We're building a solid-state laser that reshapes the surface of the cornea, sold complete with microscope, assistant's screen and patient bed. It's for small eye clinics that won't keep gas bottles. We're a start-up: six clinics want units this year, then we plan 60 a year, and I expect changes after the first ones. Build cost should stay under €70,000, with no more than €30,000 in tooling. We have our own assembly hall and a small clean room. Nearby firms do casting, machining, moulding, extrusion, sheet metal, welding, printing, plastics forming, upholstery, circuit boards and optics.

It runs from ordinary 230 V single-phase sockets and takes 1000 W while treating. It must cover a 10 mm circle on the eye and leave the surgeon 170 mm of free height above it. If the power fails, staff must be able to free the patient by hand. When everything is back in place, nobody should have to realign the beam. People lean on whatever sticks out, so take 300 N downward on the laser's overhang, the screen and the bed's hand control. The screen is a 19-inch medical one with VESA 100 holes.

The bed carries 200 kg, and some patients will sit down on its foot end. They should get on at 500 mm or lower. The surgeon then centres either eye with one hand: at least 60 mm each way in both directions, and 150 mm in height. The bed has to stand fast against a 500 N sideways shove, and a rising bed must not trap a head. Ready for treatment, laser and bed should fit a floor of 2.3 by 1.5 m, not counting pedal and leads, and weigh under 450 kg together. IEC 60601-1 and 60601-2-22 apply. Surfaces get wiped with disinfectant all day.

# The design

**What the numbers demand**

The worst bed load is 2,000 N on the foot end, not a patient lying down. The worst arm load is 300 N at the tip, 0.77 m from the column: 230 N m, plus about 70 N m of its own weight (estimated). Eyes lie about 65 mm apart, so changing eyes uses 33 mm each way and the rest of the travel is for how the patient lies.

**Light without gas, folded into a short cabinet**

1. *Source.* Gas lasers are out. A bought diode-pumped 1064 nm head feeds three crystals, and the fifth harmonic is 1064 / 5 = 213 nm. Chiller and diode driver take 250 W each and the other loads about 240 W, which keeps within 1000 W.

2. *Bench.* Laid out straight, the path from the source's rear to the column would be 705 + 680 = 1,385 mm. Two adjustable mirrors fold it into a U on a plate 862 x 395 x 15, so the cabinet is 1,044 x 514 x 900. The plate stands on three mounts, so a twisted frame cannot twist it.

3. *Closed beam.* The crystals sit in a sealed milled box. Folded hoods on a gasket cover the rest of the ultraviolet path on the bench. Two of them part at the riser, so they come off with the arm in place.

**An arm that swings without losing the beam**

4. *Layout.* A fixed bridge would keep its aim but could not be moved off the patient in a power cut. A multi-joint mirror arm would add errors at each joint. One swivel is enough if the beam rises on its axis, because turning then does not move the beam's entry into the arm.

5. *Bearing.* One preloaded crossed-roller ring, 80 x 165 x 22, carries everything. With 300 N m on the inner race's ten M5 screws on a 97 circle, the worst screw sees 4 x 300 / (10 x 0.097) = 1,240 N.

6. *Lock.* A spring drives a taper bolt into a hardened seat at each end of the 90 degree swing. Below its short taper the bolt runs straight, so a push on the arm or bed cannot lift it out. A hand button draws it through a Bowden cable, so no power is needed. The seat is 76 mm from the axis and the beam exit 651 mm, so 0.01 mm at the seat is 0.09 mm at the exit. Scanner, camera and microscope share the arm and move together.

7. *Spine.* A milled aluminium spine, 12 mm floor with 50 mm rim, holds everything in the arm that aims or focuses. Of the optics, the formed shell carries only small flat windows.

8. *Focus and scan.* From lens to eye is 102 + 14 + 118 + 265 = 499 mm, hence a 500 mm lens. The last scan mirror is 383 mm from the eye. One degree of mirror turns the beam by two, which gives 13 mm each way. A one-degree step in 1 ms needs about 0.003 N m with a rotor of 4e-8 kg m²; the galvanometers give 0.01.

**A bed for the patient who sits on its end**

9. *Bed and laser as one.* A free couch would need docking and aligning each time. This bed pivots at its foot end on a second ring of the same size, rolls on two wheels, and uses the same taper lock with a foot release. Its floor plate is tied to the cabinet.

10. *Lift.* A single column would take 2,000 N x 1.04 m = 2.1 kN m of tilting. Two columns 500 mm apart turn that into push and pull: 2,000 x 1,290 / 500 = 5,160 N and 3,160 N with the top driven fully toward the foot. Each is rated 6,000 N push and 4,000 N pull, which leaves 840 N for its share of the moving weight, about 570 N.

11. *Slides.* Both axes have size 25 rails and a 12 x 4 ball screw. The gearmotor's 0.6 N m gives 2π x 0.6 x 0.85 / 0.004 = 800 N, far above rolling friction. The brake alone would hold 2,800 N and the screw's support bearings 2,100 N, but the gearhead reaches its rated 0.6 N m at 2π x 0.6 / 0.004 = 940 N, so that is the limit.

12. *Top frame.* The leg beams are 70 x 40 x 4 tube in S355. If one beam takes all 2,000 N at its end, 745 mm from the plate, it sees, with its rounded corners, 2,000 x 745 / 9,440 = 158 MPa. That is 3.0 against breaking, where IEC 60601-1 asks 2.5. A 70 x 30 x 3 tube would save 7.5 kg and 10 mm of height, but see about 280 MPa, only 1.3 against yield.

13. *Weight.* The lift and cross plates are aluminium; the lift plate weighs about 9 kg instead of 26 in steel.

**Screen and joystick**

14. The screen stands on a 350 mm arm with polymer bushes. Disc springs give 4 N m of friction in the tilt against 1.9 N m of weight. The joystick stands on a cranked tube beside the patient's head.

**Keeping firing and moving apart**

15. Stop buttons, key, panel switches and door contact form two chains into a bought safety relay. It cuts the pump and shutter, and opens two contactors in series in the bed's motor supply. The shrouded pedal feeds shutter and pulse gate behind both bolt switches, so the controller can only withhold the beam. While the pedal is down, the bed's drives are off and its brakes closed.

**Making sixty a year with little tooling**

- Cabinet and bed covers, arm shell: vacuum-formed ABS, routed and painted. Injection tools of this size would use up the tooling budget and freeze the shape.
- Microscope hood, joystick pod, lamp bezel: sintered PA12.
- Panels, hoods, skirts: laser-cut and folded aluminium.
- Frames: sawn tube and laser-cut plate, welded and coated.
- Column, spindle, spacers: turned. Spine, blocks, optic holders: milled.
- Cushions: moulded foam in coated fabric, closed underneath too. Headrest: foam moulded with a closed polyurethane skin.
- Bought: laser head, crystals in ovens, adjustable mounts, galvanometers, microscope, lifting columns, rails, screws, gearmotors, locks, supplies.

**Cables and hoses**

Arm leads and the suction hose rise through the column beside the beam's riser tube, in two slots in the spine, with a free length that twists over the 90 degrees. Bed leads loop between the lifting columns and again under each slide. The screen's lead runs through its hollow pivots.

**Order of assembly**

1. Weld the frame and tie on the bed's floor plate.
2. Fit top cover, column and screen stand, screwed from below while the cabinet is empty.
3. Fit the base units, then the loaded shelf from the front.
4. Build the bench in the clean room and slide it in from the end; fit the end covers.
5. Build the arm on its spine, bolt it to the spindle, and set the lock in its working seat.
6. Fit the microscope, set the focus, then add the last beam hood.
7. Fit screen and panels.
8. Build the bed upward: base, lift, slides, top, cushions.

For service, the panels hang on two pegs while their screws are out, and the pads lift off to bare the board screws.

**Check against the brief**

- 230 V, 1000 W while treating: met at rated loads, about 740 W before supply losses. The bed has its own lead.
- 10 mm field: met, about 27 mm.
- 170 mm above the eye: met with the suction tube folded up, 191 under its elbow, of which the safety edges still to come may take 21. Swung down for treatment, its soft nozzle comes within 45 mm of the eye; whether the 170 mm must stay free then too is still to be asked of the buyer.
- Freed by hand: met; neither lock needs power, and the bed's 30 degree swing carries the head 1,505 x sin 30° = 750 mm out from under the beam.
- No realignment: to be tested.
- 300 N leaning: met for column screws, 1,240 N where even a class 8.8 M5 has a proof load of 8,230 N, and for the joystick's steel foot. With the load on the pod's far end, that 8 x 76 plate sees 44 MPa of bending and 64 of twist, together about 120 against a yield of at least 235. Arm spine, screen arm and plastic pod to be tested.
- VESA 100: met.
- 200 kg: the lifting force comes to 5,160 + 570 = 5,730 of 6,000 N. That is close, and the 570 is estimated, so the moving parts must be weighed before release. Someone sitting on the side edge tilts the columns by up to 2,000 x 0.368 = 740 N m. Columns rated for thrust alone would not answer for that, so each is specified for 750 N m at the same closed height of 210 mm. A maker has still to confirm this, and it is to be tested. One leg beam alone has 3.0 against breaking but would sag 7 mm; the cross beams help, so this goes to a load test too.
- Getting on at 500 mm: met, 465 at the thigh roll.
- Centring: height met, 170 mm. Sideways and lengthways missed: the slides move 70 mm each way, but with the head bowl's middle under the beam only 45 remain toward the laser and 38 toward the head end. Changing eyes needs 33. The arm must stand 4 degrees further toward the foot end, its head still along the bed: this moves the beam 37 mm that way and 26 away from the laser, and leaves at least 64 each way. The scanner stands square to the arm, but cameras, pointers and suction stand square to the bed, so their places in the head have to be worked out anew.
- 500 N shove: the slides hold it, being good for 940 N. At the head end it puts up to 2,550 N on the swing lock. A plain 10 degree taper would then rely on friction, as 2,550 x tan 10° = 450 N push the bolt out against a 25 N spring. So the bolt has a straight tip in a straight hole below a taper of only 2.5 mm. It reaches 6.5 mm deep, and its 8 mm stroke still draws it clear. To be tested.
- Head trap: missed. With the headrest tilted up, 294 mm remain above the bowl's floor at full height, and only about 240 above its rim at the crown, which then stands 53 higher. A sensor under the arm stops the lift at 80 mm. A head needs 300 (ISO 13854), so safety edges under the arm, reaching lower than the lamp ring and the suction elbow, must also stop the lift at a touch. Where they meet a nose before the ring does, yet shade neither lamps, cameras nor pointers, has to be worked out and then tested.
- Floor: met, 2.0 x 1.32 m at the ends of travel. Swung out, the bed needs another 0.65 m.
- Under 450 kg: estimates run from 378 to 407 kg; to be weighed.
- IEC 60601-1 and 60601-2-22: to be tested.
- Wiping: painted skins, closed pads and the headrest's polyurethane skin serve it, where bare foam would soak up what it is wiped with; to be tested with the clinics' disinfectants.
- Cost and tooling: not costed; suppliers' prices have to be added up against €70,000 a unit and €30,000 of tools before any are ordered. Formed skins, repeated ring and lock, hand swivels and bought mounts serve them.

**Not yet in the model that follows**

- Holding up its release: edges under the arm, arm angle.

design.py (build123d, millimetres) builds the pieces and their assembly, and ends with product, the parts list, where each made piece names the folder of its shop programs. Its other words: bodies: what moves as one, the first standing still; joins: how the copies of a body hold; joints: a tree, each at 0 in the pose drawn; stops: copies that meet at the end of a range; couples: gears, screws, belts and cables; cables: drawn only; order: each copy with the way it comes from, and how far; show: about six seconds of the product at work; carries: the load of its use; yearly: how many are made in a year; spec: the ratings, loads, sizes and flows of such a product; drives: what moves each axis; tools: tool points with their payload; unit: two parts of one bought reducer or screw. Part 1 of 6:

FILE: design.py
"""Solid-state corneal ablation laser with its swivel arm, microscope, screen and patient bed."""

import functools
import math

from build123d import *


# The origin lies on the floor under the column; x runs along the bed toward the head.
UP, DOWN, LEFT, RIGHT, FRONT, REAR = (0, 0, 1), (0, 0, -1), (-1, 0, 0), (1, 0, 0), (0, -1, 0), (0, 1, 0)
CUT, KEEP = Mode.SUBTRACT, Mode.INTERSECT
PITCH = {3: 0.5, 4: 0.7, 5: 0.8, 6: 1.0, 8: 1.25, 10: 1.5, 12: 1.75, 16: 2.0}  # ISO 261
CLEAR = {3: 3.4, 4: 4.5, 5: 5.5, 6: 6.6, 8: 9, 10: 11}  # ISO 273
HEAD = {3: 5.5, 4: 7, 5: 8.5, 6: 10, 8: 13, 10: 16}  # ISO 4762
RIVET_NUT = {5: 7, 6: 9}  # their holes
PRESS = 0.02  # by which pins and steel bushes exceed their reamed holes
LEAD_IN = 0.5  # chamfer at the mouth of a seat


def polar(r, angle, x=0, y=0):
    return (x + r * math.cos(math.radians(angle)), y + r * math.sin(math.radians(angle)))


def circle(d, count, start=0, x=0, y=0):
    return [polar(d / 2, start + 360 * k / count, x, y) for k in range(count)]


def corners(length, width, x=0, y=0):
    return [(x + i * length / 2, y + j * width / 2) for i in (-1, 1) for j in (-1, 1)]


def level(spots, z):
    return [(x, y, z) for x, y in spots]


def flipped(spots):
    return [(x, -y) for x, y in spots]


def moved(spots, x, y, angle=0):
    """Spots of a piece that stands at x, y and is turned by angle."""
    c, s = polar(1, angle)
    return [(x + u * c - v * s, y + u * s + v * c) for u, v in spots]


def row(y, length, *names):
    """Sockets along a board's edge."""
    return {name: (round(length * ((k + 0.5) / len(names) - 0.5)), y) for k, name in enumerate(names)}


# ---- Cabinet
CAB_X, CAB_Y = -339, 140  # its middle
CAB_HEIGHT, TOP_DEPTH, TOP_WALL, TOP_EDGE = 900, 20, 4.5, 9
TOP_LENGTH, TOP_WIDTH, TOP_BOW, TOP_BOW_R, TOP_CORNER = 906, 514, 126, 500, 30
PANEL_LENGTH, PANEL_T, PANEL_LOW, PANEL_HIGH, PANEL_LIP = 908, 2, 92, 879, 22
LATCH, LATCH_T, LATCH_Z, PANEL_SCREW_Z = 28, 4, 835, 160
PEG_D, PEG_L, PEG_Z = 6, 20, 560  # each panel hangs on two clinched studs while its screws are out
END_R, END_APEX, END_HALF, END_LOW, END_WALL = 740, 497, 247.5, 101, 3.2
SWELL, SWELL_R, SWELL_LOW, SWELL_HIGH, SWELL_SLOPE = 10, 570, 588, 852, 14
RIB_T, RIB_BACK, RIB_HALF = 10, 431, 170
RIB_HOLES = [(448, -100), (448, 100)]
TUBE, TUBE_WALL = 30, 3  # welded frame
FRAME_LENGTH, FRAME_WIDTH = 824, 466  # between the uprights' middles
FRAME_HALF = (FRAME_WIDTH + TUBE) / 2
BASE_Z, BASE_T, DECK_Z, DECK_T = 96, 12, 868, 10
BASE_TOP, DECK_TOP = BASE_Z + BASE_T, DECK_Z + DECK_T
SHELF_Z, SHELF_T, SHELF_LENGTH, BENCH_RAIL_Z = 367, 6, 780, 640
SHELF_TOP = SHELF_Z + SHELF_T
SHELF_SCREWS = corners(700, FRAME_WIDTH, CAB_X, CAB_Y)
SHELF_WAYS = [(-380, 335), (-20, 335), (-20, -40)]  # cable ways
WATER_Y, COOLER_SPIGOTS, SOURCE_SPIGOTS, GROMMET_D = 346, (-470, -446), (-250, -226), 18  # the water runs at the rear, clear of the boards
WATER_BARB, AIR_BARB, BARB_L = 8.5, 12.5, 20  # for hoses of 12 x 8 and 16 x 12
SUCTION_ANGLE, SUCTION_Z = -40, 150  # the blower's inlet
DECK_RAIL_X = -130
CASTORS, FEET, FOOT_TOP = corners(580, 300, CAB_X, CAB_Y), corners(740, 400, CAB_X, CAB_Y), BASE_TOP + 8
DOCKS = [(-745, 20), (-330, -10)]  # where the bed's floor plate is tied to the laser
TOP_PADS = [(x, y) for x in (-700, -450, -200) for y in (-52, 335)] + [(15, 275), (78, 345), (75, 115)]  # the last three carry stop button and key
STOP_AT, KEY_AT = (65, 305), (62, 245)
PANEL_BORE, PANEL_THREAD = 22.5, 22  # IEC 60947-5-1 mounting hole
FAN, FAN_PITCH, FAN_T = 120, 105, 25
FANS = [(210, 225), (0, 490)]  # on the rear panel: across, up
INLET_AT, SOCKETS = (-330, 200), [(-270, 150), (-220, 150), (-375, 150)]  # pedal, bed and door contact
PANEL_STUD, BOND_AT = (100, 150), (10, 40)  # each panel's earth stud, and its lead's screw on the base plate
# Bought units: middle x, y, underside z, length, width, height
UNITS = {
    "Cooler": (-540, 190, BASE_TOP, 290, 260, 210),
    "Suction unit": (-130, 60, BASE_TOP, 180, 170, 190),
    "Transformer": (-190, 260, BASE_TOP, 170, 170, 90),
    "Battery": (-500, -25, BASE_TOP, 150, 66, 98),
    "Laser driver": (-570, 225, SHELF_TOP, 240, 200, 90),
    "Computer": (-570, 15, SHELF_TOP, 230, 160, 70),
    "Power supply": (-220, 255, SHELF_TOP, 200, 100, 45),
    "Scanner supply": (-320, 130, SHELF_TOP, 160, 80, 38),
    "Oven controller": (-310, 5, SHELF_TOP, 120, 90, 45),
    "Safety relay": (8, 235, SHELF_TOP, 45, 90, 100),
}
UNIT_LUG, UNIT_LUG_T = 14, 3
BOARD_T, BOARD_POST = 1.6, 8
SAFETY_BOARD, BED_BOARD, SERVO_BOARD, BOARD_EDGE = (200, 130), (180, 120), (110, 60), 5
MIDDLE_POSTS = {SAFETY_BOARD: [(8, 45), (0, -45)], BED_BOARD: [(-8, 41), (8, -52)]}  # behind the rows of sockets, the last between two sockets
SAFETY_PLUGS = {**row(57, 180, "supply", "suction", "fan 1", "fan 2", "enable", "rear cover", "pedal", "bed", "door"),
                **row(-57, 180, "link", "shutter", "blade", "front cover", "lock", "working", "parked", "guard", "lamp"),
                "head stop": (92, -24), "key": (92, 0), "stop": (92, 24), "relay": (74, 0), "plume": (72, -44)}
SERVO_PLUGS = {"supply": (-47, 9), "command": (-47, -11), "motor": (26, -23)}
BED_PLUGS = {**row(52, 160, "interlock", "x limits", "y limits", "joystick", "x motor", "edges", "y motor"), "lock": (-82, 12), "docked": (-82, -12),
             "lift 1": (-14, -50), "lift 2": (46, -50), "supply": (82, 6), "contacts": (48, 6), "coils": (82, -20)}
SAFETY_AT, EARTH_AT, LUG_REACH = (-110, 90), (-30, 220), 20
COVER_SWITCHES, SWITCH_HOLES, SWITCH_REACH = [(-140, CAB_Y - 208, 0), (-140, CAB_Y + 208, 180)], [(-8, 0), (8, 0)], FRAME_HALF - 208  # one for each panel

# ---- Optical bench
MOUNT_H, BENCH_T, BEAM = 10, 15, 25  # the beam runs 25 above each optical plate
BENCH_Z = BENCH_RAIL_Z + MOUNT_H
BENCH_TOP = BENCH_Z + BENCH_T
BENCH = (-770, 92, -60, 335)
BENCH_FEET = [(CAB_X - FRAME_LENGTH / 2, CAB_Y), (CAB_X + FRAME_LENGTH / 2, 0), (CAB_X + FRAME_LENGTH / 2, 2 * CAB_Y)]
OVEN_WAY, HOOD_WAY, BENCH_WINDOW = (-365, 150), (-400, 70), (-92, 50, 103, 147)  # cable ways
SOURCE_LINE, FOLD_X = 265, -680
SOURCE = (-120, SOURCE_LINE, BENCH_TOP, 290, 110, 75)
BOX_X, BOX_LENGTH, BOX_WIDTH, BOX_HEIGHT, BOX_WALL, BOX_FLOOR, BOX_LID, GASKET = -465, 320, 110, 55, 10, 12, 4, 1
BOX_FEET, BOX_WAY, GASKET_SQUEEZE = corners(210, 100), (60, -BOX_WIDTH / 2, 40), 0.2
BOX_SCREWS = [(x, y) for x in range(-140, 141, 70) for y in (-50, 50)] + [(-155, 0), (155, 0)]
OVENS, OVEN_HOLES, SEPARATOR_X, DESICCANT_AT = (95, 30, -35), [(0, -22), (0, 22)], -100, (118, -36)
# Nine tenths of the source's light stay unconverted; they leave the box sideways and end in a dump on the plate.
DUMP = (BOX_X + SEPARATOR_X, SOURCE_LINE - 90, BENCH_TOP, 50, 50, 45)
BOX_PORTS, BOX_PORT_D = [((-BOX_LENGTH / 2, 0, BEAM), LEFT), ((BOX_LENGTH / 2, 0, BEAM), RIGHT), ((SEPARATOR_X, -BOX_WIDTH / 2, BEAM), FRONT)], 12
OPTIC, OPTIC_T, PLATE_T = 25.4, 6, 1  # one-inch optics; the plates that the beam crosses at 45 degrees are thin, and shift it by 0.3
HOLDER_T, HOLDER_W, HOLDER_H, HOLDER_HOLES = 14, 46, 42, [(-7, -18), (-7, 18)]
HOLDER_BORE, HOLDER_RELIEF = 22, 4  # a beam that crosses at 45 degrees passes the relief at 3.5 or more
STEERING, MIRROR_HOLES = [(FOLD_X, SOURCE_LINE, -45), (FOLD_X, 0, 45)], [(-15, -18), (-15, 18)]  # two set mirrors walk the beam onto the column's axis
TAP_Y = 55  # dump and detectors stand beside the beam
ATTENUATOR, ATTENUATOR_HOLES, COLLIMATOR = (-600, 0, 180), [(-22, -18), (-22, 18)], (-100, 0, 180)
BENCH_OPTICS = [
    ("Polariser", -530, 0, 135), ("Beam dump", -530, TAP_Y, -90),
    ("Beam sampler", -440, 0, 135), ("Energy detector", -440, TAP_Y, -90),
    ("Beam sampler", -290, 0, 135), ("Energy detector", -290, TAP_Y, -90),
    ("Concave lens", -200, 0, 180),
]
SUNK = dict.fromkeys(("Polariser", "Beam sampler"), OPTIC_T - PLATE_T)  # how far a face lies within its holder
BENCH_HOLDERS = [(name, *polar(SUNK.get(name, 0), turn, x, y), turn) for name, x, y, turn in BENCH_OPTICS]
SHUTTER_X, SHUTTER_STROKE, SHUTTER_HOLES, BLADE_X, BLADE_T = -365, 10, [(-16, 70), (16, 70)], -2.5, 1
# The blade's tail darkens one light barrier over the first 1.5 of the stroke (shut), and the other over the last 1.5 (open).
TAIL_FROM, TAIL_TO, TAIL_LOW, TAIL_LAP, BARRIER_HOLES = 8, 15, 6, 1.5, [(-10, 0), (10, 0)]
BARRIERS = [(BLADE_X, TAIL_FROM + TAIL_LAP), (BLADE_X, TAIL_TO + SHUTTER_STROKE - TAIL_LAP)]
FOLD = dict(high=BEAM, back=19, front=18, width=28, riser=14, port=14, corner=4.5, holes=[(x, y) for x in (-25, 31) for y in (-9, 9)])
FOLD_SHIFT = OPTIC_T * math.sqrt(2)  # the lower fold mirror works on its outer face
# Three hoods shut the ultraviolet beam in and the dust out. Two part at the riser, so that all come off with the arm in place.
MIRROR_HOOD, MIRROR_HOOD_POSTS = (-735, -627.5, -50, 315), [(-712, 70), (-650, 195)]
BEAM_HOOD, BEAM_HOOD_POSTS = (-627, 16, -50, 98), [(-560, -34), (-608, 80), (-50, -34), (-50, 80)]
COVER_T, COVER_H, COVER_POST_H, COVER_PORT, COVER_GASKET, COVER_STEP = 1.5, 60, 60, 14, 2, 2
RISER_HOOD, RISER_HOOD_POSTS = (0, 55, BEAM_HOOD[2] + COVER_STEP, BEAM_HOOD[3] - COVER_STEP), [(32, -32), (32, 80)]  # the beam hood laps over it

# ---- Column
COLUMN_D, COLUMN_BASE_D, COLUMN_RIM, COLUMN_TOP = 180, 192, 905, 995
RING_OUT, RING_IN, RING_MID, RING_H = 165, 80, 124, 22  # crossed roller ring
RING_Z = 925
OUTER_BOLTS, INNER_BOLTS = circle(148, 10), circle(97, 10, 18)  # size RU124: ten holes in each ring
BASE_BOLTS, SPINE_BOLTS, BASE_SINK, SKIRT_GAP = circle(120, 8, 22.5), circle(97, 10), 20, 0.5
SPINDLE_D, SPINDLE_BORE, SPIGOT_D, SPIGOT_H = 114, 68, 78, 4
INDEX_R, SWIVEL, PIN_D, PIN_L = 76, 90, 8, 24
ARM_BUFFER_D, TRACK_ROOM = 16, 1  # a rubber ring on the stop pin, and its room on each side in the track
LOCK_ANGLE, TARGET_ANGLE, STOP_ANGLE = -45, 180, 135
SEAT_ANGLES, SENSOR_ANGLES = (LOCK_ANGLE, LOCK_ANGLE - SWIVEL), (TARGET_ANGLE, TARGET_ANGLE + SWIVEL)  # working and parked
# Arm and bed have the same lock: a spring drives a taper bolt into its seat, a hand or foot draws it by a Bowden cable
BOLT_D, BOLT_TAPER, BOLT_CONE, BOLT_STROKE, BOLT_BITE, SEAT_D, SEAT_L = 10, 10, 2.5, 8, 6.5, 16, 10  # below its cone the bolt is straight, so that no side load lifts it
LOCK_REACH, BOLT_SHANK, LOCK_NOSE, LOCK_FOOT, LOCK_HOLES, LOCK_CABLE_Z = 17, 16, 14, 6, corners(26, 26), 36

# ---- Arm: s runs along it from the column, n across it
ARM_ANGLE, ARM_HALF, ARM_LOW, ARM_HIGH, ARM_STEP = -64, 108, 997, 1122, 1093
SHELL_WALL, SHELL_DRAFT, SHELL_EDGE, SHELL_HOLE = 3, 3, 7, 170
LID_T, LID_REBATE, LID_OVER, LID_EDGE, LID_GAP = 10, 3, 2, 3, 0.3
EXIT_S, EXIT_N, HEAD_HALF, STEP_X = 640, 118, 132, 299


def on_arm(*spots):
    return moved(spots, 0, 0, ARM_ANGLE)


EXIT_X, EXIT_Y = on_arm((EXIT_S, EXIT_N))[0]
SPINE_Z, SPINE_FLOOR, SPINE_H, SPINE_INSET, SPINE_RIB = ARM_LOW + SHELL_WALL, 12, 50, 14, 8
SPINE_TOP = SPINE_Z + SPINE_FLOOR
CROSS_RIBS, CROSS_RIB_H = (290, 435), 20
RISER_D, RISER_LOW, WAY_R, WAY_WIDTH, WAY_ANGLES = 20, 720, 24, 19, [(62, 118), (242, 298)]  # a cable way on each side of the riser
TUBE_FROM, TUBE_TO, LENS_S = 85, 490, 538
SERVOS, TRANSISTORS = [(190, -50), (190, 50)], {"NPN transistor": 6, "PNP transistor": -6}
TAB_T, TAB_Z, LEAD_SET = 2.7, BOARD_POST + BOARD_T + 16, 3.1  # TO-220F
HEAT_X, HEAT_BLOCK = SERVO_BOARD[0] / 2 + 0.5, (20, 36, 40)  # it leads the transistors' 12 W into the spine
HEAT_HOLES = [(HEAT_X + HEAT_BLOCK[0] / 2, y) for y in (-11, 11)]
RELEASE_AT, RELEASE_CABLE_Z = (345, 52), -35  # the lock's button, under the arm
LID_POSTS = [(110, -74), (110, 74), (400, -74), (400, 74), (620, -72)]
LID_POST_H, SCOPE_POST_H = ARM_HIGH - LID_T - SPINE_TOP, 80
GALVO_D, GALVO_L, GALVO_GAP, GALVO_STAND = 14, 38, 14, 15
SCANNER_HOLES, SCANNER_DOWELS = [(-36, -20), (-36, 14), (-14, -36)], [(-36, -3), (5, -36)]
DOWEL_D, DOWEL_L, DOWEL_OUT, COMBINER_DOWELS = 5, 12, 5, [(-40, 0), (41, 0)]
COMBINER = dict(high=BEAM + GALVO_GAP, back=33, front=26, width=50, riser=32, port=22, corner=6.5, holes=[(x, y) for x in (-40, 41) for y in (-18, 18)])
WINDOW_D, WINDOW_T, WINDOW_SEAT, WINDOW_CORD, CAMERA_PORT = 40, 3, 5.3, 3, 34  # the bezel presses the window on its O-ring; both come out from below
SCOPE_POSTS, SCOPE_SCREWS, BRIDGE_T = [(40, -24), (40, 24), (-42, 22)], [(-36, 0), (20, -21), (20, 21)], 6
CAMERA_Y, CAMERA_TILT, CAMERA_Z, CAMERA_HOLES, BRACKET_Y, CAMERA_FOOT = 75, 20, 1004, (40, 60), 84, [(-27, -11), (-27, 11)]
LAMP_OUT, LAMP_IN, LAMP_SCREWS, LAMP_R, BEZEL_H = 100, 44, circle(84, 3, 45), 32, 13
LAMP_LEAD, LENS_D, EYE_Z = polar(39, 145), 10, 786
# Two red beams cross at the eye's height. Their mounts stand on the spine, and are trimmed from above to the laser's focus
POINTER_ANGLES, POINTER_TILT, POINTER_D, POINTER_SEAT, POINTER_HOLES, POINTER_PORT = (135, -135), 18, 6, 10, [(24, -5), (24, 5)], 14
POINTER_R = (SPINE_TOP - EYE_Z) * math.tan(math.radians(POINTER_TILT))
POINTER_PORTS = [polar(POINTER_R - 3, a) for a in POINTER_ANGLES]
GUARD_AT, HEAD_STOP_AT = (-66, 30), (25, 100)  # the sensor that stops the rising bed, and the surgeon's stop button behind the hood
# The plume tube lies under the head; swung down by PLUME_WORK, its soft nozzle's mouth is 45 from the eye, and its steel ends 90 above it
PLUME_AT, PLUME_HOLES, PLUME_AXIS, PLUME_SIDE, PLUME_SWING, PLUME_WORK = (-130, 85), [(-16, 0), (16, 0)], -10, -21, 58, 54
PLUME_D, PLUME_WALL, PLUME_START, PLUME_L, PLUME_RUN, PLUME_BEND, PLUME_R, PLUME_TIP = 14, 1, 12, 115, 157, 45, 45, 22
NOZZLE_D, NOZZLE_GRIP, TUBE_SWITCH_AT = 17, 20, (PLUME_AT[0] + 38, PLUME_AT[1] + PLUME_SIDE)  # the bed moves only while the switch sees the tube folded up
HOOD_LEGS, HOOD_WALL = [(26, -72), (26, 72), (-72, -100), (-72, 100)], 3
# Microscope hood about the beam exit: z, front x, rear x, half width, front and rear radius
HOOD_ROWS = [(1090, -96, 69, 70, 12, 34), (1125, -94, 68, 68, 12, 33), (1185, -89, 60, 65, 12, 31), (1201, -87, 52, 63, 12, 30), (1208, -83, 43, 58, 10, 27)]
HOOD_TOP = HOOD_ROWS[-1][0]
KNOB_X, KNOB_Z, KNOB_D, KNOB_FLAT, KNOB_SINK = -26, 1158, 46, 4.5, 10
HOOD_SEAM, SEAM_W, SEAM_DEPTH = 16, 1.5, 1  # a seam runs round the hood, so far behind its front face
TOUCH_X, TOUCH_Z, TOUCH_TILT, TOUCH_SIZE, TOUCH_SCREWS, TOUCH_REACH = 81, 1124, 7, (150, 120, 14), [(-14, 14), (14, 14)], 190
EYE_AT, EYE_RISE, EYE_SPACING = (116, 1288), 40, 64

# ---- Screen
STAND_AT, SCREEN_REACH, SCREEN_TUBE_Z = (55, 180), 350, 1072
HUB_D, HUB_L, HUB_TUBE, HUB_SEAT, SCREEN_TUBE_D, SCREEN_TUBE_WALL = 50, 140, 108, 60, 45, 2
BUSH_BORE, BUSH_D, BUSH_L, BUSH_FLANGE, PIVOT_BORE, PIVOT_THREAD = 25, 28, 21, 1.5, 15, 20  # a USB-C plug passes the bores
PIVOT_PIN_D, PIVOT_PIN_R, HUB_BORE, SPRING_H, TILT_SPRING_H = 5, 20.5, 41, 1.6, 1.15
STAND_SCREWS = circle(34, 3, 30)
STAND_H = SCREEN_TUBE_Z - HUB_TUBE - BUSH_FLANGE - DECK_TOP
SCREEN_SIZE, SCREEN_Z, SCREEN_BACK, BEZEL, VESA = (422, 288, 40), 1293, 65, 18, 100  # VESA MIS-D 100, M4
TILT_Z = SCREEN_Z - (SCREEN_TUBE_Z + HUB_TUBE + BUSH_FLANGE)
TILT, TILT_BACK, TILT_WASHER, TILT_PIN_R, BRACKET_T = 15, 22, 1.5, 14.5, 3  # the tilt axis lies close behind the screen
LUG_T, LUG_HALF, LUG_SEAT = 20, 20, 22.5

# ---- Bed, about its middle line
BED_Y, BED_HALF, CUSHION_T, CUSHION_EDGE, BOARD_PLY = EXIT_Y, 298, 45, 9, 12
CLOTH_T, HEM, RECESS_R = 1, 13, 4
Y_DRAWN = 25  # the top stands this far toward the laser, and over its travel the pod's foot stays 25 clear of the cabinet
BED_BASE_Y = BED_Y - Y_DRAWN
FOOT_END, KNEE_X, KINK_X, BACK_RISE, BACK_LENGTH = -1400, -636, -238, 5.4, 453
ROLL_X, ROLL_H = -470, 11  # the seat's thigh roll
PIVOT_X, SWING, SECTOR_R, FLOOR_T, RING_SEAT, SPACER_T, SECTOR_T = -1150, 30, 330, 10, 8, 7, 20
BUFFER_R, BUFFER_D, BUFFER_H, BUFFER_POST_D, BUFFER_SQUEEZE = 250, 60, 20, 20, 1
FLOOR_HOLES, PIVOT_HOLE = [(-80, -170), (-80, 170), (320, 170), (130, -170)], 60  # for the clamps on the mill
BED_BASE_Z, BED_BASE_T, BED_BASE, STIFFENER = RING_SEAT + RING_H + SPACER_T, 10, (-1270, 0, 240), (30, 50)
BED_BASE_TOP = BED_BASE_Z + BED_BASE_T
ROLLERS, ROLLER_D, ROLLER_HOLES = [(-140, -180), (-140, 180)], 60, corners(26, 92)
BED_POSTS, BED_GLANDS = [(x, y * half) for x, half in ((-1090, 175), (-480, 175), (-60, 60)) for y in (-1, 1)], [(-1215, -110), (-1215, 110)]
BED_SUPPLY_AT, BED_BOARD_AT, BED_EARTH_AT, BED_COVER_WALL = (-920, 85), (-970, -90), (-1110, 120), 3.5
CONTACTORS, CONTACTOR_SIZE, CONTACTOR_HOLES = [(-846, -80), (-800, -80)], (45, 58, 57), [(-17.5, -25), (17.5, 25)]
FOOT_RELEASE_AT, FOOT_RELEASE_HOLES, FOOT_PAD_D, FOOT_CABLE_Z = (-55, -125), [(0, -22), (0, 22)], 36, 25
STAGE_X, LIFT_PITCH, LIFT_SIDE, LIFT_CLOSED, LIFT_STROKE, LIFT_DRAWN = -430, 500, 150, 210, 170, 165
GLIDE_PLAY = 0.04  # at the columns' glide pads
LIFTS, LIFT_SCREWS = [(STAGE_X - LIFT_PITCH / 2, 0), (STAGE_X + LIFT_PITCH / 2, 0)], corners(90, 90)
STAGE_T, GUIDE_H, TRAVEL, CARRIER_T = 12, 40, 70, 8
END_STOP = TRAVEL + 5  # where the ball nut meets a bearing block
LIFT_PLATE, CROSS_PLATE, CARRIER = (650, 430), (470, 416), (370, 400)
LIFT_PLATE_Z = BED_BASE_TOP + LIFT_CLOSED + LIFT_DRAWN
CROSS_PLATE_Z = LIFT_PLATE_Z + STAGE_T + GUIDE_H
CARRIER_Z = CROSS_PLATE_Z + STAGE_T + GUIDE_H
X_RAIL, Y_RAIL = (620, range(-270, 271, 60)), (414, range(-180, 181, 60))  # length and screws
X_GAUGE, X_BASE, Y_GAUGE, Y_BASE, CARRIAGE_HOLES = 340, 380, 260, 180, corners(35, 35)
RAIL_HALF, RAIL_PIN_L, RAIL_PIN_OUT = 11.5, 16, 4
SCREW_Z, SCREW_HALF, SCREW_LEAD, NUT_AT, MOTOR_FACE = 17, END_STOP + 20, 4, 96, -173
MOTOR_L = 127  # gearhead, motor, brake and encoder
SUPPORT_L, SUPPORT_NUT, JOURNAL = 23, 6.5, 48  # support unit size EK8
BLOCK_T, BLOCK_W, BLOCK_H, BLOCK_HOLES = 14, 52, 32, [(7, -19), (7, 19)]
DRIVE_HOLES = [*moved(BLOCK_HOLES, SCREW_HALF, 0), *moved(BLOCK_HOLES, -SCREW_HALF, 0, 180), *moved(BLOCK_HOLES, MOTOR_FACE, 0)]
NUT_SCREWS, MOTOR_SCREWS, NUT_HOLES = circle(32, 4, 45), circle(26, 4, 45), [(1, -20), (1, 20)]
COUPLING_SCREWS = [(-4.5, 9.5), (-21.5, 8.5)]  # their tips bear on the shafts' flats
LIMIT_AT = TRAVEL + 13  # the nut's bracket trips a sensor 1 to 3 past the travel
LIMITS, STAGE_WAY, WAY_D = [(-LIMIT_AT, 34), (LIMIT_AT, 34)], (-75, 100), 40
APRON, APRON_T, APRON_RIM, APRON_GAP, APRON_WINDOW = (814, 594), 3, 18, 3.5, (320, 280)
APRON_SCREWS = [(x, y) for x in (-175, 0, 175) for y in (-190, 190)] + corners(344, 160)
SKIRT_T, SKIRT_H, SKIRT_R, SKIRT_SCREWS = 1.5, CARRIER_Z - APRON_T - APRON_GAP - LIFT_PLATE_Z, 20, (-260, 0, 260)
BEAM_W, BEAM_H, BEAM_WALL, BEAM_Y, BEAM_START, BACK_BEAM = 70, 40, 4, 165, -1360, 425
BEAM_Z = CARRIER_Z + CARRIER_T + BEAM_H / 2
LEG_SCREWS, SEAT_SCREWS, BACK_SCREWS, POD_SCREWS = (-1280, -760), (-570, -300), (60, 320), (365, 407)
EDGE_L, EDGE_OUT, LEG_EDGE, SEAT_EDGE, BACK_EDGE = 340, 12, -825, -436, 190  # safety edges on the side toward the laser
HINGE_AT, CLAMP_R, CLAMP_DROP, HEAD_TILT, FIN_T, FORK_T = (472, -20), 90, 25, 7, 12, 4
CLAMP_AT = polar(CLAMP_R, -CLAMP_DROP - BACK_RISE)
PAD_FROM, PAD_TO, PAD_HALF, PAD_Z, HEAD_PLATE_T = -20, 216, 90, 30, 4
BOWL_X, BOWL_D, BOWL_FOOT, BOWL_H, NECK_R, NECK_DEPTH = 121, 216, 146, 53, 60, 30
POD_Y, POD_KNEE, POD_RISE, POD_TUBE_D, POD_TUBE_WALL, POD_STUB, POD_SOCKET = 320, (279, 734), 51, 36, 4, 70, 24
# Pod along its length: x, half width, underside, top
POD_ROWS = [(0, 26, -22, 22), (26, 40, -22, 21), (40, 44, -22, 16), (118, 44, -22, 16), (138, 38, -10, 14), (145, 30, 2, 12)]
STICK_X, STICK_H, POD_LID_SCREWS, POD_SEAM, POD_SEAM_Z = 62, 34, [(37, 0), (110, 0)], 1, 0
PEDAL_AT, PLUG_AT = (520, -760), [(-9, 740), (-1450, -60)]
SHROUD, SHROUD_T, TREAD, PEDAL_HINGE, PEDAL_TRAVEL = (200, 150, 125), 3, (150, 100, 12), (70, 0, 14), 5


# ---- Features
def outline(points, inset=0):
    """A face through corners (x, y) or (x, y, radius), counter-clockwise; with radii all round it can be drawn in by inset."""
    turns = []
    for k, p in enumerate(points):
        a, b, c = (Vector(*q[:2]) for q in (points[k - 1], p, points[(k + 1) % len(points)]))
        if len(p) == 2:
            turns.append((b, b, b))
            continue
        u, v = (b - a).normalized(), (c - b).normalized()
        side = math.copysign(1, u.cross(v).Z)
        m, n = Vector(-u.Y, u.X) * side, Vector(-v.Y, v.X) * side
        centre, r = b + (m + n) * (p[2] / (1 + m.dot(n))), p[2] - side * inset
        turns.append((centre - m * r, centre - (m + n).normalized() * r, centre - n * r))
    edges = []
    for before, turn in zip(turns[-1:] + turns, turns):
        if (turn[0] - before[2]).length > 1e-5:
            edges.append(Edge.make_line(before[2], turn[0]))
        if (turn[0] - turn[2]).length > 1e-5:
            edges.append(Edge.make_three_point_arc(*turn))
    return Face(Wire(edges))


def rectangle(x0, x1, y0, y1, r=0):
    return outline([(x, y, r) if r else (x, y) for x, y in ((x0, y0), (x1, y0), (x1, y1), (x0, y1))])


def arc_slot(r, start, end, width, x=0, y=0):
    with BuildSketch() as sketch:
        SlotArc(Edge.make_three_point_arc(*(polar(r, a, x, y) for a in (start, (start + end) / 2, end))), width)
    return sketch.face()


def slab(face, low, high, mode=Mode.ADD, plane=Plane.XY, taper=0):
    extrude(plane.offset(low) * face, high - low, dir=plane.z_dir, taper=taper, mode=mode)


def block(x0, x1, y0, y1, z0, z1, mode=Mode.ADD, r=0):
    slab(rectangle(x0, x1, y0, y1, r), z0, z1, mode)


def turned(*profile, mode=Mode.ADD, axis=Axis.Z):
    """Revolves a profile of (radius, height) corners."""
    revolve((Plane.XZ if axis == Axis.Z else Plane.YX) * outline(profile), axis, mode=mode)


def rods(d, spots, way, length, mode=Mode.ADD):
    add([Solid.make_cylinder(d / 2, length, Plane(p, z_dir=way)) for p in spots], mode=mode)


def holes(d, spots, way, depth):
    rods(d, spots, way, depth, CUT)


def seats(d, spots, way, depth):
    """Holes with a lead-in."""
    holes(d, spots, way, depth)
    add([Solid.make_cone(d / 2 + LEAD_IN, d / 2, LEAD_IN, Plane(p, z_dir=way)) for p in spots], mode=CUT)


def through(d, spots, t):
    holes(d, level(spots, 0), UP, t)


def tapped(m, spots, way, depth):
    """Blind threads, with the tap drill three pitches deeper."""
    holes(m, spots, way, depth)
    holes(round(m - PITCH[m] + 0.01, 1), spots, way, depth + 3 * PITCH[m])


def counterbored(m, spots, way, depth, sink):
    holes(CLEAR[m], spots, way, depth)
    holes(HEAD[m] + 1, spots, way, sink)


def countersunk(m, spots, t):
    """For ISO 10642 heads, in the top of a plate."""
    through(CLEAR[m], spots, t)
    add([Solid.make_cone(1.12 * m, m / 2, 0.62 * m, Plane(p, z_dir=DOWN)) for p in level(spots, t)], mode=CUT)


def box_tube(width, height, start, end, plane=Plane.YZ, wall=TUBE_WALL):
    slab(rectangle(-width / 2, width / 2, -height / 2, height / 2, wall), start, end, plane=plane)
    slab(rectangle(wall - width / 2, width / 2 - wall, wall - height / 2, height / 2 - wall), start, end, CUT, plane)


def mitre(x, angle, keep):
    """Saws across x; the cut leans by angle, toward +x at the top."""
    split(bisect_by=Plane((x, 0, 0), z_dir=(math.cos(math.radians(angle)), 0, -math.sin(math.radians(angle)))), keep=keep)


def hexagon(flats):
    return outline(circle(flats / math.cos(math.pi / 6), 6))


def angle_section(foot, leg, t, r):
    """Bent sheet: a foot along +u and a leg along +v, outer faces on the axes."""
    return outline([(0, 0, r + t), (foot, 0), (foot, t), (t, t, r), (t, leg), (0, leg)])


def tray(face_at, depth, wall, edge, draft):
    """A formed tray with its floor on z = 0, open above; face_at(inset) gives the outline of its rim."""
    with BuildPart() as part:
        add(tray_outside(face_at, depth, wall, edge, draft))
        add(tray_outside(face_at, depth, wall, edge, draft, 1, wall), mode=CUT)
    return part.part


def tray_outside(face_at, depth, wall, edge, draft, past=0, inset=0):
    with BuildPart() as part:
        slab(face_at((depth - inset) * math.tan(math.radians(draft)) + inset), inset, depth + past, taper=-draft)
        fillet(part.edges().group_by(Axis.Z)[0], edge - inset)
    return part.part


SIDE = Plane.XZ  # sketches x and z, extrudes toward -y


# ---- Cabinet: skin
def top_plan(inset):
    x, y = TOP_LENGTH / 2, TOP_WIDTH / 2
    return outline([(-x, -y, TOP_CORNER), (x, -y, TOP_CORNER), (x + TOP_BOW, 0, TOP_BOW_R), (x, y, TOP_CORNER), (-x, y, TOP_CORNER), (-x - TOP_BOW, 0, TOP_BOW_R)], inset)


TOP_FORM = (top_plan, TOP_DEPTH, TOP_WALL, TOP_EDGE, 4)
TOP_OPENINGS = [(d, (x - CAB_X, CAB_Y - y)) for d, (x, y) in ((COLUMN_BASE_D + 2, (0, 0)), (HUB_D + 2, STAND_AT), (PANEL_BORE, STOP_AT), (PANEL_BORE, KEY_AT))]


def make_top_cover():
    """Drawn face down, as it is trimmed."""
    with BuildPart() as part:
        add(tray(*TOP_FORM))
        for d, spot in TOP_OPENINGS:
            through(d, [spot], TOP_WALL + 1)
    return part.part


def make_cover_pad():
    high = CAB_HEIGHT - TOP_WALL - DECK_TOP
    with BuildPart() as part:
        turned((0, 0), (14.5, 0), (15, 0.5), (15, high), (0, high))
        tapped(5, [(0, 0, 0)], UP, 11)
    return part.part


def end_bow(inset, past=0):
    """All that lies behind the end cover's face, drawn in by inset. x runs across the cabinet, y up, z outward from its middle."""
    axis = Axis((0, 0, END_APEX - END_R), REAR)
    lean = inset * math.tan(math.atan(SWELL / SWELL_SLOPE) / 2)
    with BuildPart() as swell:
        rods(2 * (SWELL_R - inset), [(0, SWELL_LOW - 20, END_APEX + SWELL - SWELL_R)], REAR, SWELL_HIGH - SWELL_LOW + 40)
        r, low, high = END_APEX - inset, SWELL_LOW + lean, SWELL_HIGH - lean
        ramp = [(low - SWELL_SLOPE, r - SWELL), (high + SWELL_SLOPE, r - SWELL), (high - 2 * SWELL_SLOPE, r + 2 * SWELL), (low + 2 * SWELL_SLOPE, r + 2 * SWELL)]
        revolve((Plane.YZ * outline(ramp)).rotate(axis, -30), axis, 60, mode=KEEP)
    with BuildPart() as part:
        rods(2 * (END_R - inset), [(0, END_LOW - past, END_APEX - END_R)], REAR, PANEL_HIGH - END_LOW + 2 * past)
        add(swell.part)
        block(-END_HALF - past, END_HALF + past, 0, 1000, RIB_BACK - past, 600, KEEP)
    return part.part


def make_end_cover():
    with BuildPart() as part:
        add(end_bow(0))
        add(end_bow(END_WALL, 20), mode=CUT)
    return part.part


def make_end_rib():
    with BuildPart() as part:
        rods(2 * (END_R - END_WALL - 0.1), [(END_APEX - END_R, 0, 0)], UP, RIB_T)
        block(RIB_BACK, 600, -RIB_HALF, RIB_HALF, 0, RIB_T, KEEP)
        through(CLEAR[5], RIB_HOLES, RIB_T)
    return part.part


PEGS = [(x * FRAME_LENGTH / 2, 0, PEG_Z) for x in (-1, 1)]


def panel():
    """Its outer face lies on y = 0, its lip reaches under the base plate."""
    with BuildPart() as part:
        slab(Pos(0, PANEL_LOW) * angle_section(PANEL_LIP, PANEL_HIGH - PANEL_LOW, PANEL_T, PANEL_T), -PANEL_LENGTH / 2, PANEL_LENGTH / 2, plane=Plane.YZ)
        holes(CLEAR[5], [(x * FRAME_LENGTH / 2, 0, z) for x in (-1, 1) for z in (PANEL_SCREW_Z, LATCH_Z)], REAR, PANEL_T)
        holes(6, [(PANEL_STUD[0], 0, PANEL_STUD[1])], REAR, PANEL_T)
        holes(PEG_D, PEGS, REAR, PANEL_T)
    return part.part


def make_front_panel():
    return panel()


def make_rear_panel():
    with BuildPart() as part:
        add(panel())
        slots = [rectangle(x + 12 * k - 3, x + 12 * k + 3, z - h, z + h, 3) for x, z in FANS for k in range(-4, 5) for h in [round(math.sqrt(56**2 - (12 * k) ** 2))]]
        slots += [rectangle(x - 3, x + 3, z, z + 80, 3) for z in (430, 520) for x in range(-330, -150, 14)]
        slots += [rectangle(INLET_AT[0] - 14, INLET_AT[0] + 14, INLET_AT[1] - 24, INLET_AT[1] + 24, 2)]
        extrude([SIDE * s for s in slots], PANEL_T, dir=REAR, mode=CUT)
        holes(CLEAR[4], [(u, 0, v) for x, z in FANS for u, v in corners(FAN_PITCH, FAN_PITCH, x, z)], REAR, PANEL_T)
        holes(4.2, [(INLET_AT[0] + u, 0, INLET_AT[1]) for u in (-20, 20)], REAR, PANEL_T)
        holes(PANEL_BORE, [(x, 0, z) for x, z in SOCKETS], REAR, PANEL_T)
    return part.part


def make_latch_plate():
    with BuildPart() as part:
        block(-LATCH / 2, LATCH / 2, -LATCH / 2, LATCH / 2, 0, LATCH_T, r=3)
        countersunk(5, [(0, 0)], LATCH_T)
    return part.part


def make_panel_peg():
    with BuildPart() as part:
        turned((0, 0), (PEG_D / 2, 0), (PEG_D / 2, PEG_L - 0.6), (PEG_D / 2 - 0.6, PEG_L), (0, PEG_L))
    return part.part


# ---- Cabinet: frame
def frame_plan():
    shape = [(441, -FRAME_HALF, 6), (473, -100, 40), (473, 100, 40), (441, FRAME_HALF, 6)]
    return outline([(CAB_X + k * x, CAB_Y + k * y, r) for k in (1, -1) for x, y, r in shape])


RIB_SCREWS = [p for turn in (0, 180) for p in moved(RIB_HOLES, CAB_X, CAB_Y, turn)]


def unit_holes(x, y, z, length, width, height):
    return corners(length + UNIT_LUG, width - 24, x, y)


def board_holes(size, x=0, y=0):
    return moved(corners(size[0] - 2 * BOARD_EDGE, size[1] - 2 * BOARD_EDGE) + MIDDLE_POSTS.get(size, []), x, y)


def make_base_plate():
    with BuildPart() as part:
        slab(frame_plan(), 0, BASE_T)
        through(12, CASTORS + FEET, BASE_T)
        through(5, RIB_SCREWS + [p for u in UNITS.values() if u[2] == BASE_TOP for p in unit_holes(*u)], BASE_T)
        through(CLEAR[10], DOCKS, BASE_T)
        through(6, [EARTH_AT] + [p for turn in (0, 180) for p in moved([(BOND_AT[0], BOND_AT[1] - FRAME_HALF - PANEL_T)], CAB_X, CAB_Y, turn)], BASE_T)
    return part.part


def make_deck_plate():
    with BuildPart() as part:
        slab(frame_plan(), 0, DECK_T)
        block(-660, -240, -30, 310, 0, DECK_T, CUT, 30)
        through(SPINDLE_BORE, [(0, 0)], DECK_T)
        through(CLEAR[8], on_arm(*BASE_BOLTS), DECK_T)
        through(16, [STAND_AT], DECK_T)
        through(CLEAR[6], moved(STAND_SCREWS, *STAND_AT), DECK_T)
        through(CLEAR[5], TOP_PADS, DECK_T)
        through(5, RIB_SCREWS, DECK_T)
        through(28, [STOP_AT, KEY_AT], DECK_T)
    return part.part


def make_upright():
    with BuildPart() as part:
        box_tube(TUBE, TUBE, 0, DECK_Z - BASE_TOP, Plane.XY)
        holes(RIVET_NUT[5], [(0, -TUBE / 2, z - BASE_TOP) for z in (PANEL_SCREW_Z, LATCH_Z)], REAR, TUBE_WALL)
        holes(PEG_D + 1, [(0, -TUBE / 2, PEG_Z - BASE_TOP - 0.4)], REAR, TUBE_WALL)
    return part.part


def make_long_rail():
    with BuildPart() as part:
        box_tube(TUBE, TUBE, (TUBE - FRAME_LENGTH) / 2, (FRAME_LENGTH - TUBE) / 2)
        holes(RIVET_NUT[5], [(x - CAB_X, 0, TUBE / 2) for x, _ in SHELF_SCREWS[::2]], DOWN, TUBE_WALL)
    return part.part


def make_cross_rail():
    with BuildPart() as part:
        box_tube(TUBE, TUBE, (TUBE - FRAME_WIDTH) / 2, (FRAME_WIDTH - TUBE) / 2)
        holes(RIVET_NUT[6], [(y - CAB_Y, 0, TUBE / 2) for _, y in BENCH_FEET], DOWN, TUBE_WALL)
    return part.part


def make_shelf():
    with BuildPart() as part:
        block(CAB_X - SHELF_LENGTH / 2, CAB_X + SHELF_LENGTH / 2, CAB_Y - FRAME_HALF + 2, CAB_Y + FRAME_HALF - 2, 0, SHELF_T, r=6)
        through(CLEAR[5], SHELF_SCREWS, SHELF_T)
        through(5, [p for u in UNITS.values() if u[2] == SHELF_TOP for p in unit_holes(*u)], SHELF_T)
        through(3, board_holes(SAFETY_BOARD, *SAFETY_AT) + [p for place in COVER_SWITCHES for p in moved(SWITCH_HOLES, *place)], SHELF_T)
        through(GROMMET_D, [(x, WATER_Y) for x in COOLER_SPIGOTS], SHELF_T)
        for x, y in SHELF_WAYS:
            slab(Pos(x, y) * shelf_way(0), 0, SHELF_T, CUT)
    return part.part


def shelf_way(inset):
    return rectangle(inset - 46, 46 - inset, inset - 21, 21 - inset, 19 - inset)


def make_edge_trim():
    with BuildPart() as part:
        slab(shelf_way(0), -SHELF_T, 0)
        slab(shelf_way(-4), 0, 1)
        slab(shelf_way(1), -SHELF_T, 1, CUT)
    return part.part


def make_castor_fork():
    with BuildPart() as part:
        turned((0, 82), (27, 82), (29, 90), (24, BASE_Z), (6, BASE_Z), (6, BASE_TOP), (0, BASE_TOP))
        for y in (-17, 14):
            slab(outline([(-20, 84), (14, 30, 8), (38, 30, 8), (20, 84)]), y, y + 3, plane=SIDE)
        rods(8, [(25, -17, 40)], REAR, 34)
    return part.part


def make_castor_wheel():
    with BuildPart() as part:
        rods(75, [(25, -13, 40)], REAR, 26)
        fillet(part.edges().filter_by(GeomType.CIRCLE), 5)
        holes(8, [(25, -13, 40)], REAR, 26)
    return part.part


def make_levelling_foot():
    with BuildPart() as part:
        turned((0, 0), (25, 0), (25, 8), (9, 18), (6, 18), (6, FOOT_TOP), (0, FOOT_TOP))
        slab(hexagon(18), 18, 28)
    return part.part


# ---- Cabinet: bought units
def cased(x, y, z, length, width, height):
    """A case with a mounting lug at each end."""
    block(-length / 2, length / 2, -width / 2, width / 2, 0, height, r=4)
    block(-length / 2 - UNIT_LUG, length / 2 + UNIT_LUG, 4 - width / 2, width / 2 - 4, 0, UNIT_LUG_T)
    through(CLEAR[5], unit_holes(0, 0, 0, length, width, height), UNIT_LUG_T)


def finned(x, y, z, length, width, height, depth=6):
    cased(x, y, z, length, width, height)
    add([Solid.make_box(length, 5, depth, Plane((-length / 2, v, height - depth))) for v in range(12 - width // 2, width // 2 - 14, 14)], mode=CUT)


def water_elbows(size, xs, z, way):
    """Two hose barbs behind a unit."""
    x, y, _, _, width, _ = size
    for u in xs:
        block(u - x - 6, u - x + 6, width / 2, WATER_Y - y + 6, z - 6, z + 6)
        rods(WATER_BARB, [(u - x, WATER_Y - y, z)], way, BARB_L)


def make_cooler():
    """Its filler neck looks toward the rear panel."""
    length, width, height = UNITS["Cooler"][3:]
    with BuildPart() as part:
        cased(*UNITS["Cooler"])
        holes(150, [(0, width / 2, height / 2)], FRONT, 6)
        water_elbows(UNITS["Cooler"], COOLER_SPIGOTS, height - 40, UP)
        rods(30, [(35 - length / 2, width / 2 - 15, height - 75)], (0, 1, 1), 60)
    return part.part


def make_suction_unit():
    length, width, _ = UNITS["Suction unit"][3:]
    with BuildPart() as part:
        cased(*UNITS["Suction unit"][:5], 90)
        turned((0, 90), (70, 90), (70, 180, 8), (0, 180))
        rods(AIR_BARB, [(0, 0, SUCTION_Z)], (*polar(1, SUCTION_ANGLE), 0), 70 + BARB_L)
    return part.part


def make_transformer():
    length, _, height = UNITS["Transformer"][3:]
    with BuildPart() as part:
        cased(*UNITS["Transformer"][:5], 6)
        turned((25, 6), (length / 2 - 3, 6), (length / 2 - 3, height, 16), (25, height, 16))
    return part.part


def make_battery():
    with BuildPart() as part:
        cased(*UNITS["Battery"])
        rods(8, [(60, y, UNITS["Battery"][5]) for y in (-18, 18)], UP, 5)
    return part.part


def make_laser_driver():
    with BuildPart() as part:
        finned(*UNITS["Laser driver"], 20)
    return part.part


def make_computer():
    with BuildPart() as part:
        finned(*UNITS["Computer"], 12)
    return part.part


def make_power_supply():
    with BuildPart() as part:
        finned(*UNITS["Power supply"], 3)
    return part.part


def make_scanner_supply():
    with BuildPart() as part:
        finned(*UNITS["Scanner supply"], 3)
    return part.part


def make_oven_controller():
    with BuildPart() as part:
        cased(*UNITS["Oven controller"])
    return part.part


def make_safety_relay():
    with BuildPart() as part:
        cased(*UNITS["Safety relay"])
    return part.part


def make_fan():
    with BuildPart() as part:
        block(-FAN / 2, FAN / 2, -FAN / 2, FAN / 2, 0, FAN_T, r=6)
        turned((22, 0), (57, 0), (57, FAN_T), (22, FAN_T), mode=CUT)
        with PolarLocations(39, 7):
            with Locations((0, 0, FAN_T / 2)):
                Box(39, 24, 1.5, rotation=(40, 0, 0))
        through(4, corners(FAN_PITCH, FAN_PITCH), FAN_T)
    return part.part


def make_mains_inlet():
    """IEC 60320 C14 with filter, fuses and switch."""
    with BuildPart() as part:
        block(-25, 25, -27, 27, 0, 3, r=5)
        block(-13.8, 13.8, -23.8, 23.8, -45, 0, r=2)
        block(-12, 12, -21, -4, -14, 3, CUT, 2)
        block(-9, 9, 6, 19, 3, 7)
        through(CLEAR[3], [(-20, 0), (20, 0)], 3)
    return part.part


def panel_barrel(length):
    turned((0, -length), (9, -length), (9, -12), (PANEL_THREAD / 2, -12), (PANEL_THREAD / 2, 0), (15, 0), (14, 3), (0, 3))


def make_stop_button():
    with BuildPart() as part:
        panel_barrel(36)
        turned((0, 3), (9, 3), (9, 16), (19, 16), (19, 27, 7), (0, 28))
    return part.part


def make_key_switch():
    with BuildPart() as part:
        panel_barrel(30)
        block(-10, 10, -1.2, 1.2, 3, 26)
    return part.part


def make_panel_socket():
    with BuildPart() as part:
        panel_barrel(22)
        holes(16, [(0, 0, 3)], DOWN, 10)
    return part.part


def make_ring_nut():
    with BuildPart() as part:
        slab(outline(circle(29, 8)), 0, 4)
        through(PANEL_THREAD, [(0, 0)], 4)
    return part.part


def make_cover_switch():
    with BuildPart() as part:
        block(-14, 14, -14, 6, 0, 10)
        rods(5, [(0, -14, 5)], FRONT, SWITCH_REACH - 14)
        through(CLEAR[3], SWITCH_HOLES, 10)
    return part.part


def make_pedal_shroud():
    """Only a foot pushed in from the surgeon's side reaches the tread (IEC 60601-2-22). A lip holds the tread down against its spring."""
    (length, width, high), t, (x, _, z) = SHROUD, SHROUD_T, PEDAL_HINGE
    (toe, lip), = moved([(-TREAD[0], TREAD[2] / 2)], x, z, -PEDAL_TRAVEL)
    with BuildPart() as part:
        slab(outline([(-width / 2, 0), (width / 2, 0), (width / 2, high, 25), (-width / 2, high, 25)]), -length / 2, length / 2, plane=Plane.YZ)
        slab(outline([(t - width / 2, t), (width / 2 - t, t), (width / 2 - t, high - t, 25 - t), (t - width / 2, high - t, 25 - t)]), t - length / 2, length / 2, CUT, Plane.YZ)
        block(-length / 2, toe + 30, -30, 30, t, z - TREAD[2] / 2)
        block(-length / 2, toe + 4, -30, 30, lip, lip + t)
        for side in (-1, 1):
            block(x - 8, x + 8, *sorted((side * (TREAD[1] / 2 + 0.1), side * (TREAD[1] / 2 + 6))), t, z + 8)
        rods(6, [(x, -TREAD[1] / 2 - 1, z)], REAR, TREAD[1] + 2)
    return part.part


def make_pedal():
    """The tread, about its hinge."""
    length, width, t = TREAD
    with BuildPart() as part:
        slab(outline([(-length, -t / 2), (10, -t / 2, 4), (10, t / 2, 4), (-length, t / 2)]), -width / 2, width / 2, plane=SIDE)
        holes(6.06, [(0, -width / 2, 0)], REAR, width)
    return part.part

def make_mains_plug():
    """CEE 7/7, lying on the floor."""
    with BuildPart() as part:
        add(Solid.make_cone(9, 18, 30, Plane((0, -25, 18), z_dir=REAR)))
        rods(36, [(0, 5, 18)], REAR, 18)
        rods(4.8, [(x, 23, 18) for x in (-9.5, 9.5)], REAR, 19)
    return part.part


def board(size):
    with BuildPart() as part:
        block(-size[0] / 2, size[0] / 2, -size[1] / 2, size[1] / 2, 0, BOARD_T)
        through(3.2, board_holes(size), BOARD_T)
    return part.part


def make_safety_board():
    return board(SAFETY_BOARD)


# ---- Optical bench
def make_bench_mount():
    with BuildPart() as part:
        turned((3.3, 0), (11.5, 0), (12, 0.5), (12, MOUNT_H - 2), (10, MOUNT_H), (3.3, MOUNT_H))
    return part.part


def make_optical_plate():
    with BuildPart() as part:
        block(*BENCH, 0, BENCH_T, r=10)
        through(CLEAR[6], BENCH_FEET, BENCH_T)
        through(GROMMET_D, [OVEN_WAY, HOOD_WAY], BENCH_T)
        block(*BENCH_WINDOW, 0, BENCH_T, CUT, 10)
        through(CLEAR[5], moved(BOX_FEET, BOX_X, SOURCE_LINE), BENCH_T)
        through(4, [p for place in (*STEERING, COLLIMATOR) for p in moved(MIRROR_HOLES, *place)] + moved(ATTENUATOR_HOLES, *ATTENUATOR), BENCH_T)
        through(4, MIRROR_HOOD_POSTS + BEAM_HOOD_POSTS + RISER_HOOD_POSTS, BENCH_T)
        through(5, unit_holes(*SOURCE) + unit_holes(*DUMP), BENCH_T)
        through(4, [p for _, *place in BENCH_HOLDERS for p in moved(HOLDER_HOLES, *place)] + moved(FOLD["holes"], FOLD_SHIFT, 0) + moved(SHUTTER_HOLES, SHUTTER_X, 0), BENCH_T)
        through(3, [p for x, y in BARRIERS for p in moved(BARRIER_HOLES, SHUTTER_X + x, y)], BENCH_T)
    return part.part


def make_infrared_source():
    """Its nose reaches over the conversion box's window."""
    length, nose = SOURCE[3], SOURCE[0] - SOURCE[3] / 2 - BOX_X - BOX_LENGTH / 2 - 0.5
    with BuildPart() as part:
        cased(*SOURCE)
        rods(26, [(-length / 2, 0, BEAM)], LEFT, nose)
        holes(22, [(-length / 2 - nose, 0, BEAM)], RIGHT, 6)
        water_elbows(SOURCE, SOURCE_SPIGOTS, 45, DOWN)
    return part.part


def make_conversion_box():
    """It keeps the crystals dry: its threads are blind, and windows and a grommet shut its ports."""
    x, y = BOX_LENGTH / 2, BOX_WIDTH / 2
    with BuildPart() as part:
        block(-x, x, -y, y, 0, BOX_HEIGHT, r=8)
        block(BOX_WALL - x, x - BOX_WALL, BOX_WALL - y, y - BOX_WALL, BOX_FLOOR, BOX_HEIGHT, CUT, 10)
        tapped(5, level(BOX_FEET, 0), UP, 12)
        tapped(4, level([p for u in OVENS for p in moved(OVEN_HOLES, u, 0)], BOX_FLOOR), DOWN, 7)
        tapped(4, level(BOX_SCREWS, BOX_HEIGHT), DOWN, 10)
        for port, out in BOX_PORTS:
            holes(BOX_PORT_D, [port], -Vector(out), BOX_WALL)
        holes(9, [BOX_WAY], REAR, BOX_WALL)
    return part.part


def make_box_gasket():
    x, y = BOX_LENGTH / 2, BOX_WIDTH / 2
    with BuildPart() as part:
        block(-x, x, -y, y, 0, GASKET, r=8)
        block(BOX_WALL - x, x - BOX_WALL, BOX_WALL - y, y - BOX_WALL, 0, GASKET, CUT, 10)
        through(CLEAR[4], BOX_SCREWS, GASKET)
    return part.part


def make_box_lid():
    with BuildPart() as part:
        block(-BOX_LENGTH / 2, BOX_LENGTH / 2, -BOX_WIDTH / 2, BOX_WIDTH / 2, 0, BOX_LID, r=8)
        through(CLEAR[4], BOX_SCREWS, BOX_LID)
    return part.part


def make_box_window():
    with BuildPart() as part:
        rods(20, [(0, 0, 0)], UP, 2)
    return part.part


def make_crystal_oven():
    """The oven hangs on a ball and two fine screws, which set the crystal's pitch and yaw from above."""
    axis = BEAM - BOX_FLOOR
    with BuildPart() as part:
        block(-8, 22, -28, 28, 0, 3)
        block(12, 22, -22, 22, 0, 32)
        block(-20, 10, -14, 14, 4, 30, r=3)
        rods(4, [(10, y, axis + z) for y, z in ((-9, -5), (-9, 12), (9, 12))], RIGHT, 2)
        rods(8, [(17, y, 32) for y in (-15, 15)], UP, 8)
        holes(6, [(-20, 0, axis)], RIGHT, 42)
        through(CLEAR[4], OVEN_HOLES, 3)
    return part.part


def make_separator():
    # It turns the longer wavelengths square into the dump and leaves the ultraviolet on its line; drawn as one block
    with BuildPart() as part:
        block(-OPTIC / 2, OPTIC / 2, -OPTIC / 2, OPTIC / 2, 0, OPTIC)
    return part.part


def make_harmonic_dump():
    """Its nose reaches over the box's side window; the light ends on a cone deep inside, and the heat goes into the plate."""
    width, mouth = DUMP[4], SOURCE_LINE - BOX_WIDTH / 2 - 0.5 - DUMP[1]
    with BuildPart() as part:
        finned(*DUMP, 8)
        rods(26, [(0, width / 2, BEAM)], REAR, mouth - width / 2)
        holes(22, [(0, mouth, BEAM)], FRONT, 6)
        holes(BOX_PORT_D, [(0, mouth, BEAM)], FRONT, width)
        add(Solid.make_cone(BOX_PORT_D / 2, 0.5, 20, Plane((0, mouth - width, BEAM), z_dir=REAR)))
    return part.part


def make_desiccant():
    with BuildPart() as part:
        block(-22, 22, -7, 7, 0, 30, r=4)
    return part.part


def make_optic_holder():
    with BuildPart() as part:
        block(-HOLDER_T, 0, -HOLDER_W / 2, HOLDER_W / 2, 0, HOLDER_H)
        seats(OPTIC + 0.1, [(0, 0, BEAM)], LEFT, OPTIC_T)
        holes(HOLDER_BORE, [(0, 0, BEAM)], LEFT, HOLDER_T)
        chamfer(part.edges().filter_by(GeomType.CIRCLE).sort_by(Axis.X)[0], HOLDER_RELIEF)
        through(CLEAR[4], HOLDER_HOLES, HOLDER_H)
    return part.part


def make_mirror_mount():
    with BuildPart() as part:
        block(-20, -10, -HOLDER_W / 2, HOLDER_W / 2, 0, HOLDER_H)
        block(-8, 0, -17, 17, BEAM - 17, BEAM + 17)
        rods(5, [(-10, y, BEAM + z) for y, z in ((-11, 11), (-11, -11), (11, -11))], RIGHT, 2)
        rods(10, [(-20, y, BEAM - y) for y in (-11, 11)], LEFT, 16)
        holes(OPTIC + 0.1, [(0, 0, BEAM)], LEFT, OPTIC_T)
        through(CLEAR[4], MIRROR_HOLES, HOLDER_H)
    return part.part


def make_lens_mount():
    """Its knurled barrel moves the lens along the beam, and so sets the focus at the eye."""
    with BuildPart() as part:
        block(-20, -10, -HOLDER_W / 2, HOLDER_W / 2, 0, HOLDER_H)
        rods(32, [(-10, 0, BEAM)], RIGHT, 10)
        rods(6, [(-15, 0, HOLDER_H)], UP, 8)
        holes(OPTIC + 0.1, [(0, 0, BEAM)], LEFT, OPTIC_T)
        holes(22, [(0, 0, BEAM)], LEFT, 20)
        through(CLEAR[4], MIRROR_HOLES, HOLDER_H)
    return part.part


def make_rotation_mount():
    """It turns the waveplate before the polariser, and so sets the pulse energy."""
    with BuildPart() as part:
        block(-28, -1, -24, 24, 0, 4)
        block(-17, -1, -24, 24, 0, 48)
        rods(16, [(-9, -24, 39)], FRONT, 30)
        holes(32, [(0, 0, BEAM)], LEFT, 17)
        holes(36, [(-7, 0, BEAM)], LEFT, 4)
        through(CLEAR[4], ATTENUATOR_HOLES, 4)
    return part.part


def make_rotation_cell():
    with BuildPart() as part:
        seat = OPTIC / 2 + 0.05
        turned((11, -17), (15.97, -17), (15.97, -10.97), (17.97, -10.97), (17.97, -7.03), (15.97, -7.03), (15.97, 0), (seat, 0), (seat, -OPTIC_T), (11, -OPTIC_T), axis=Axis.X)
    return part.part
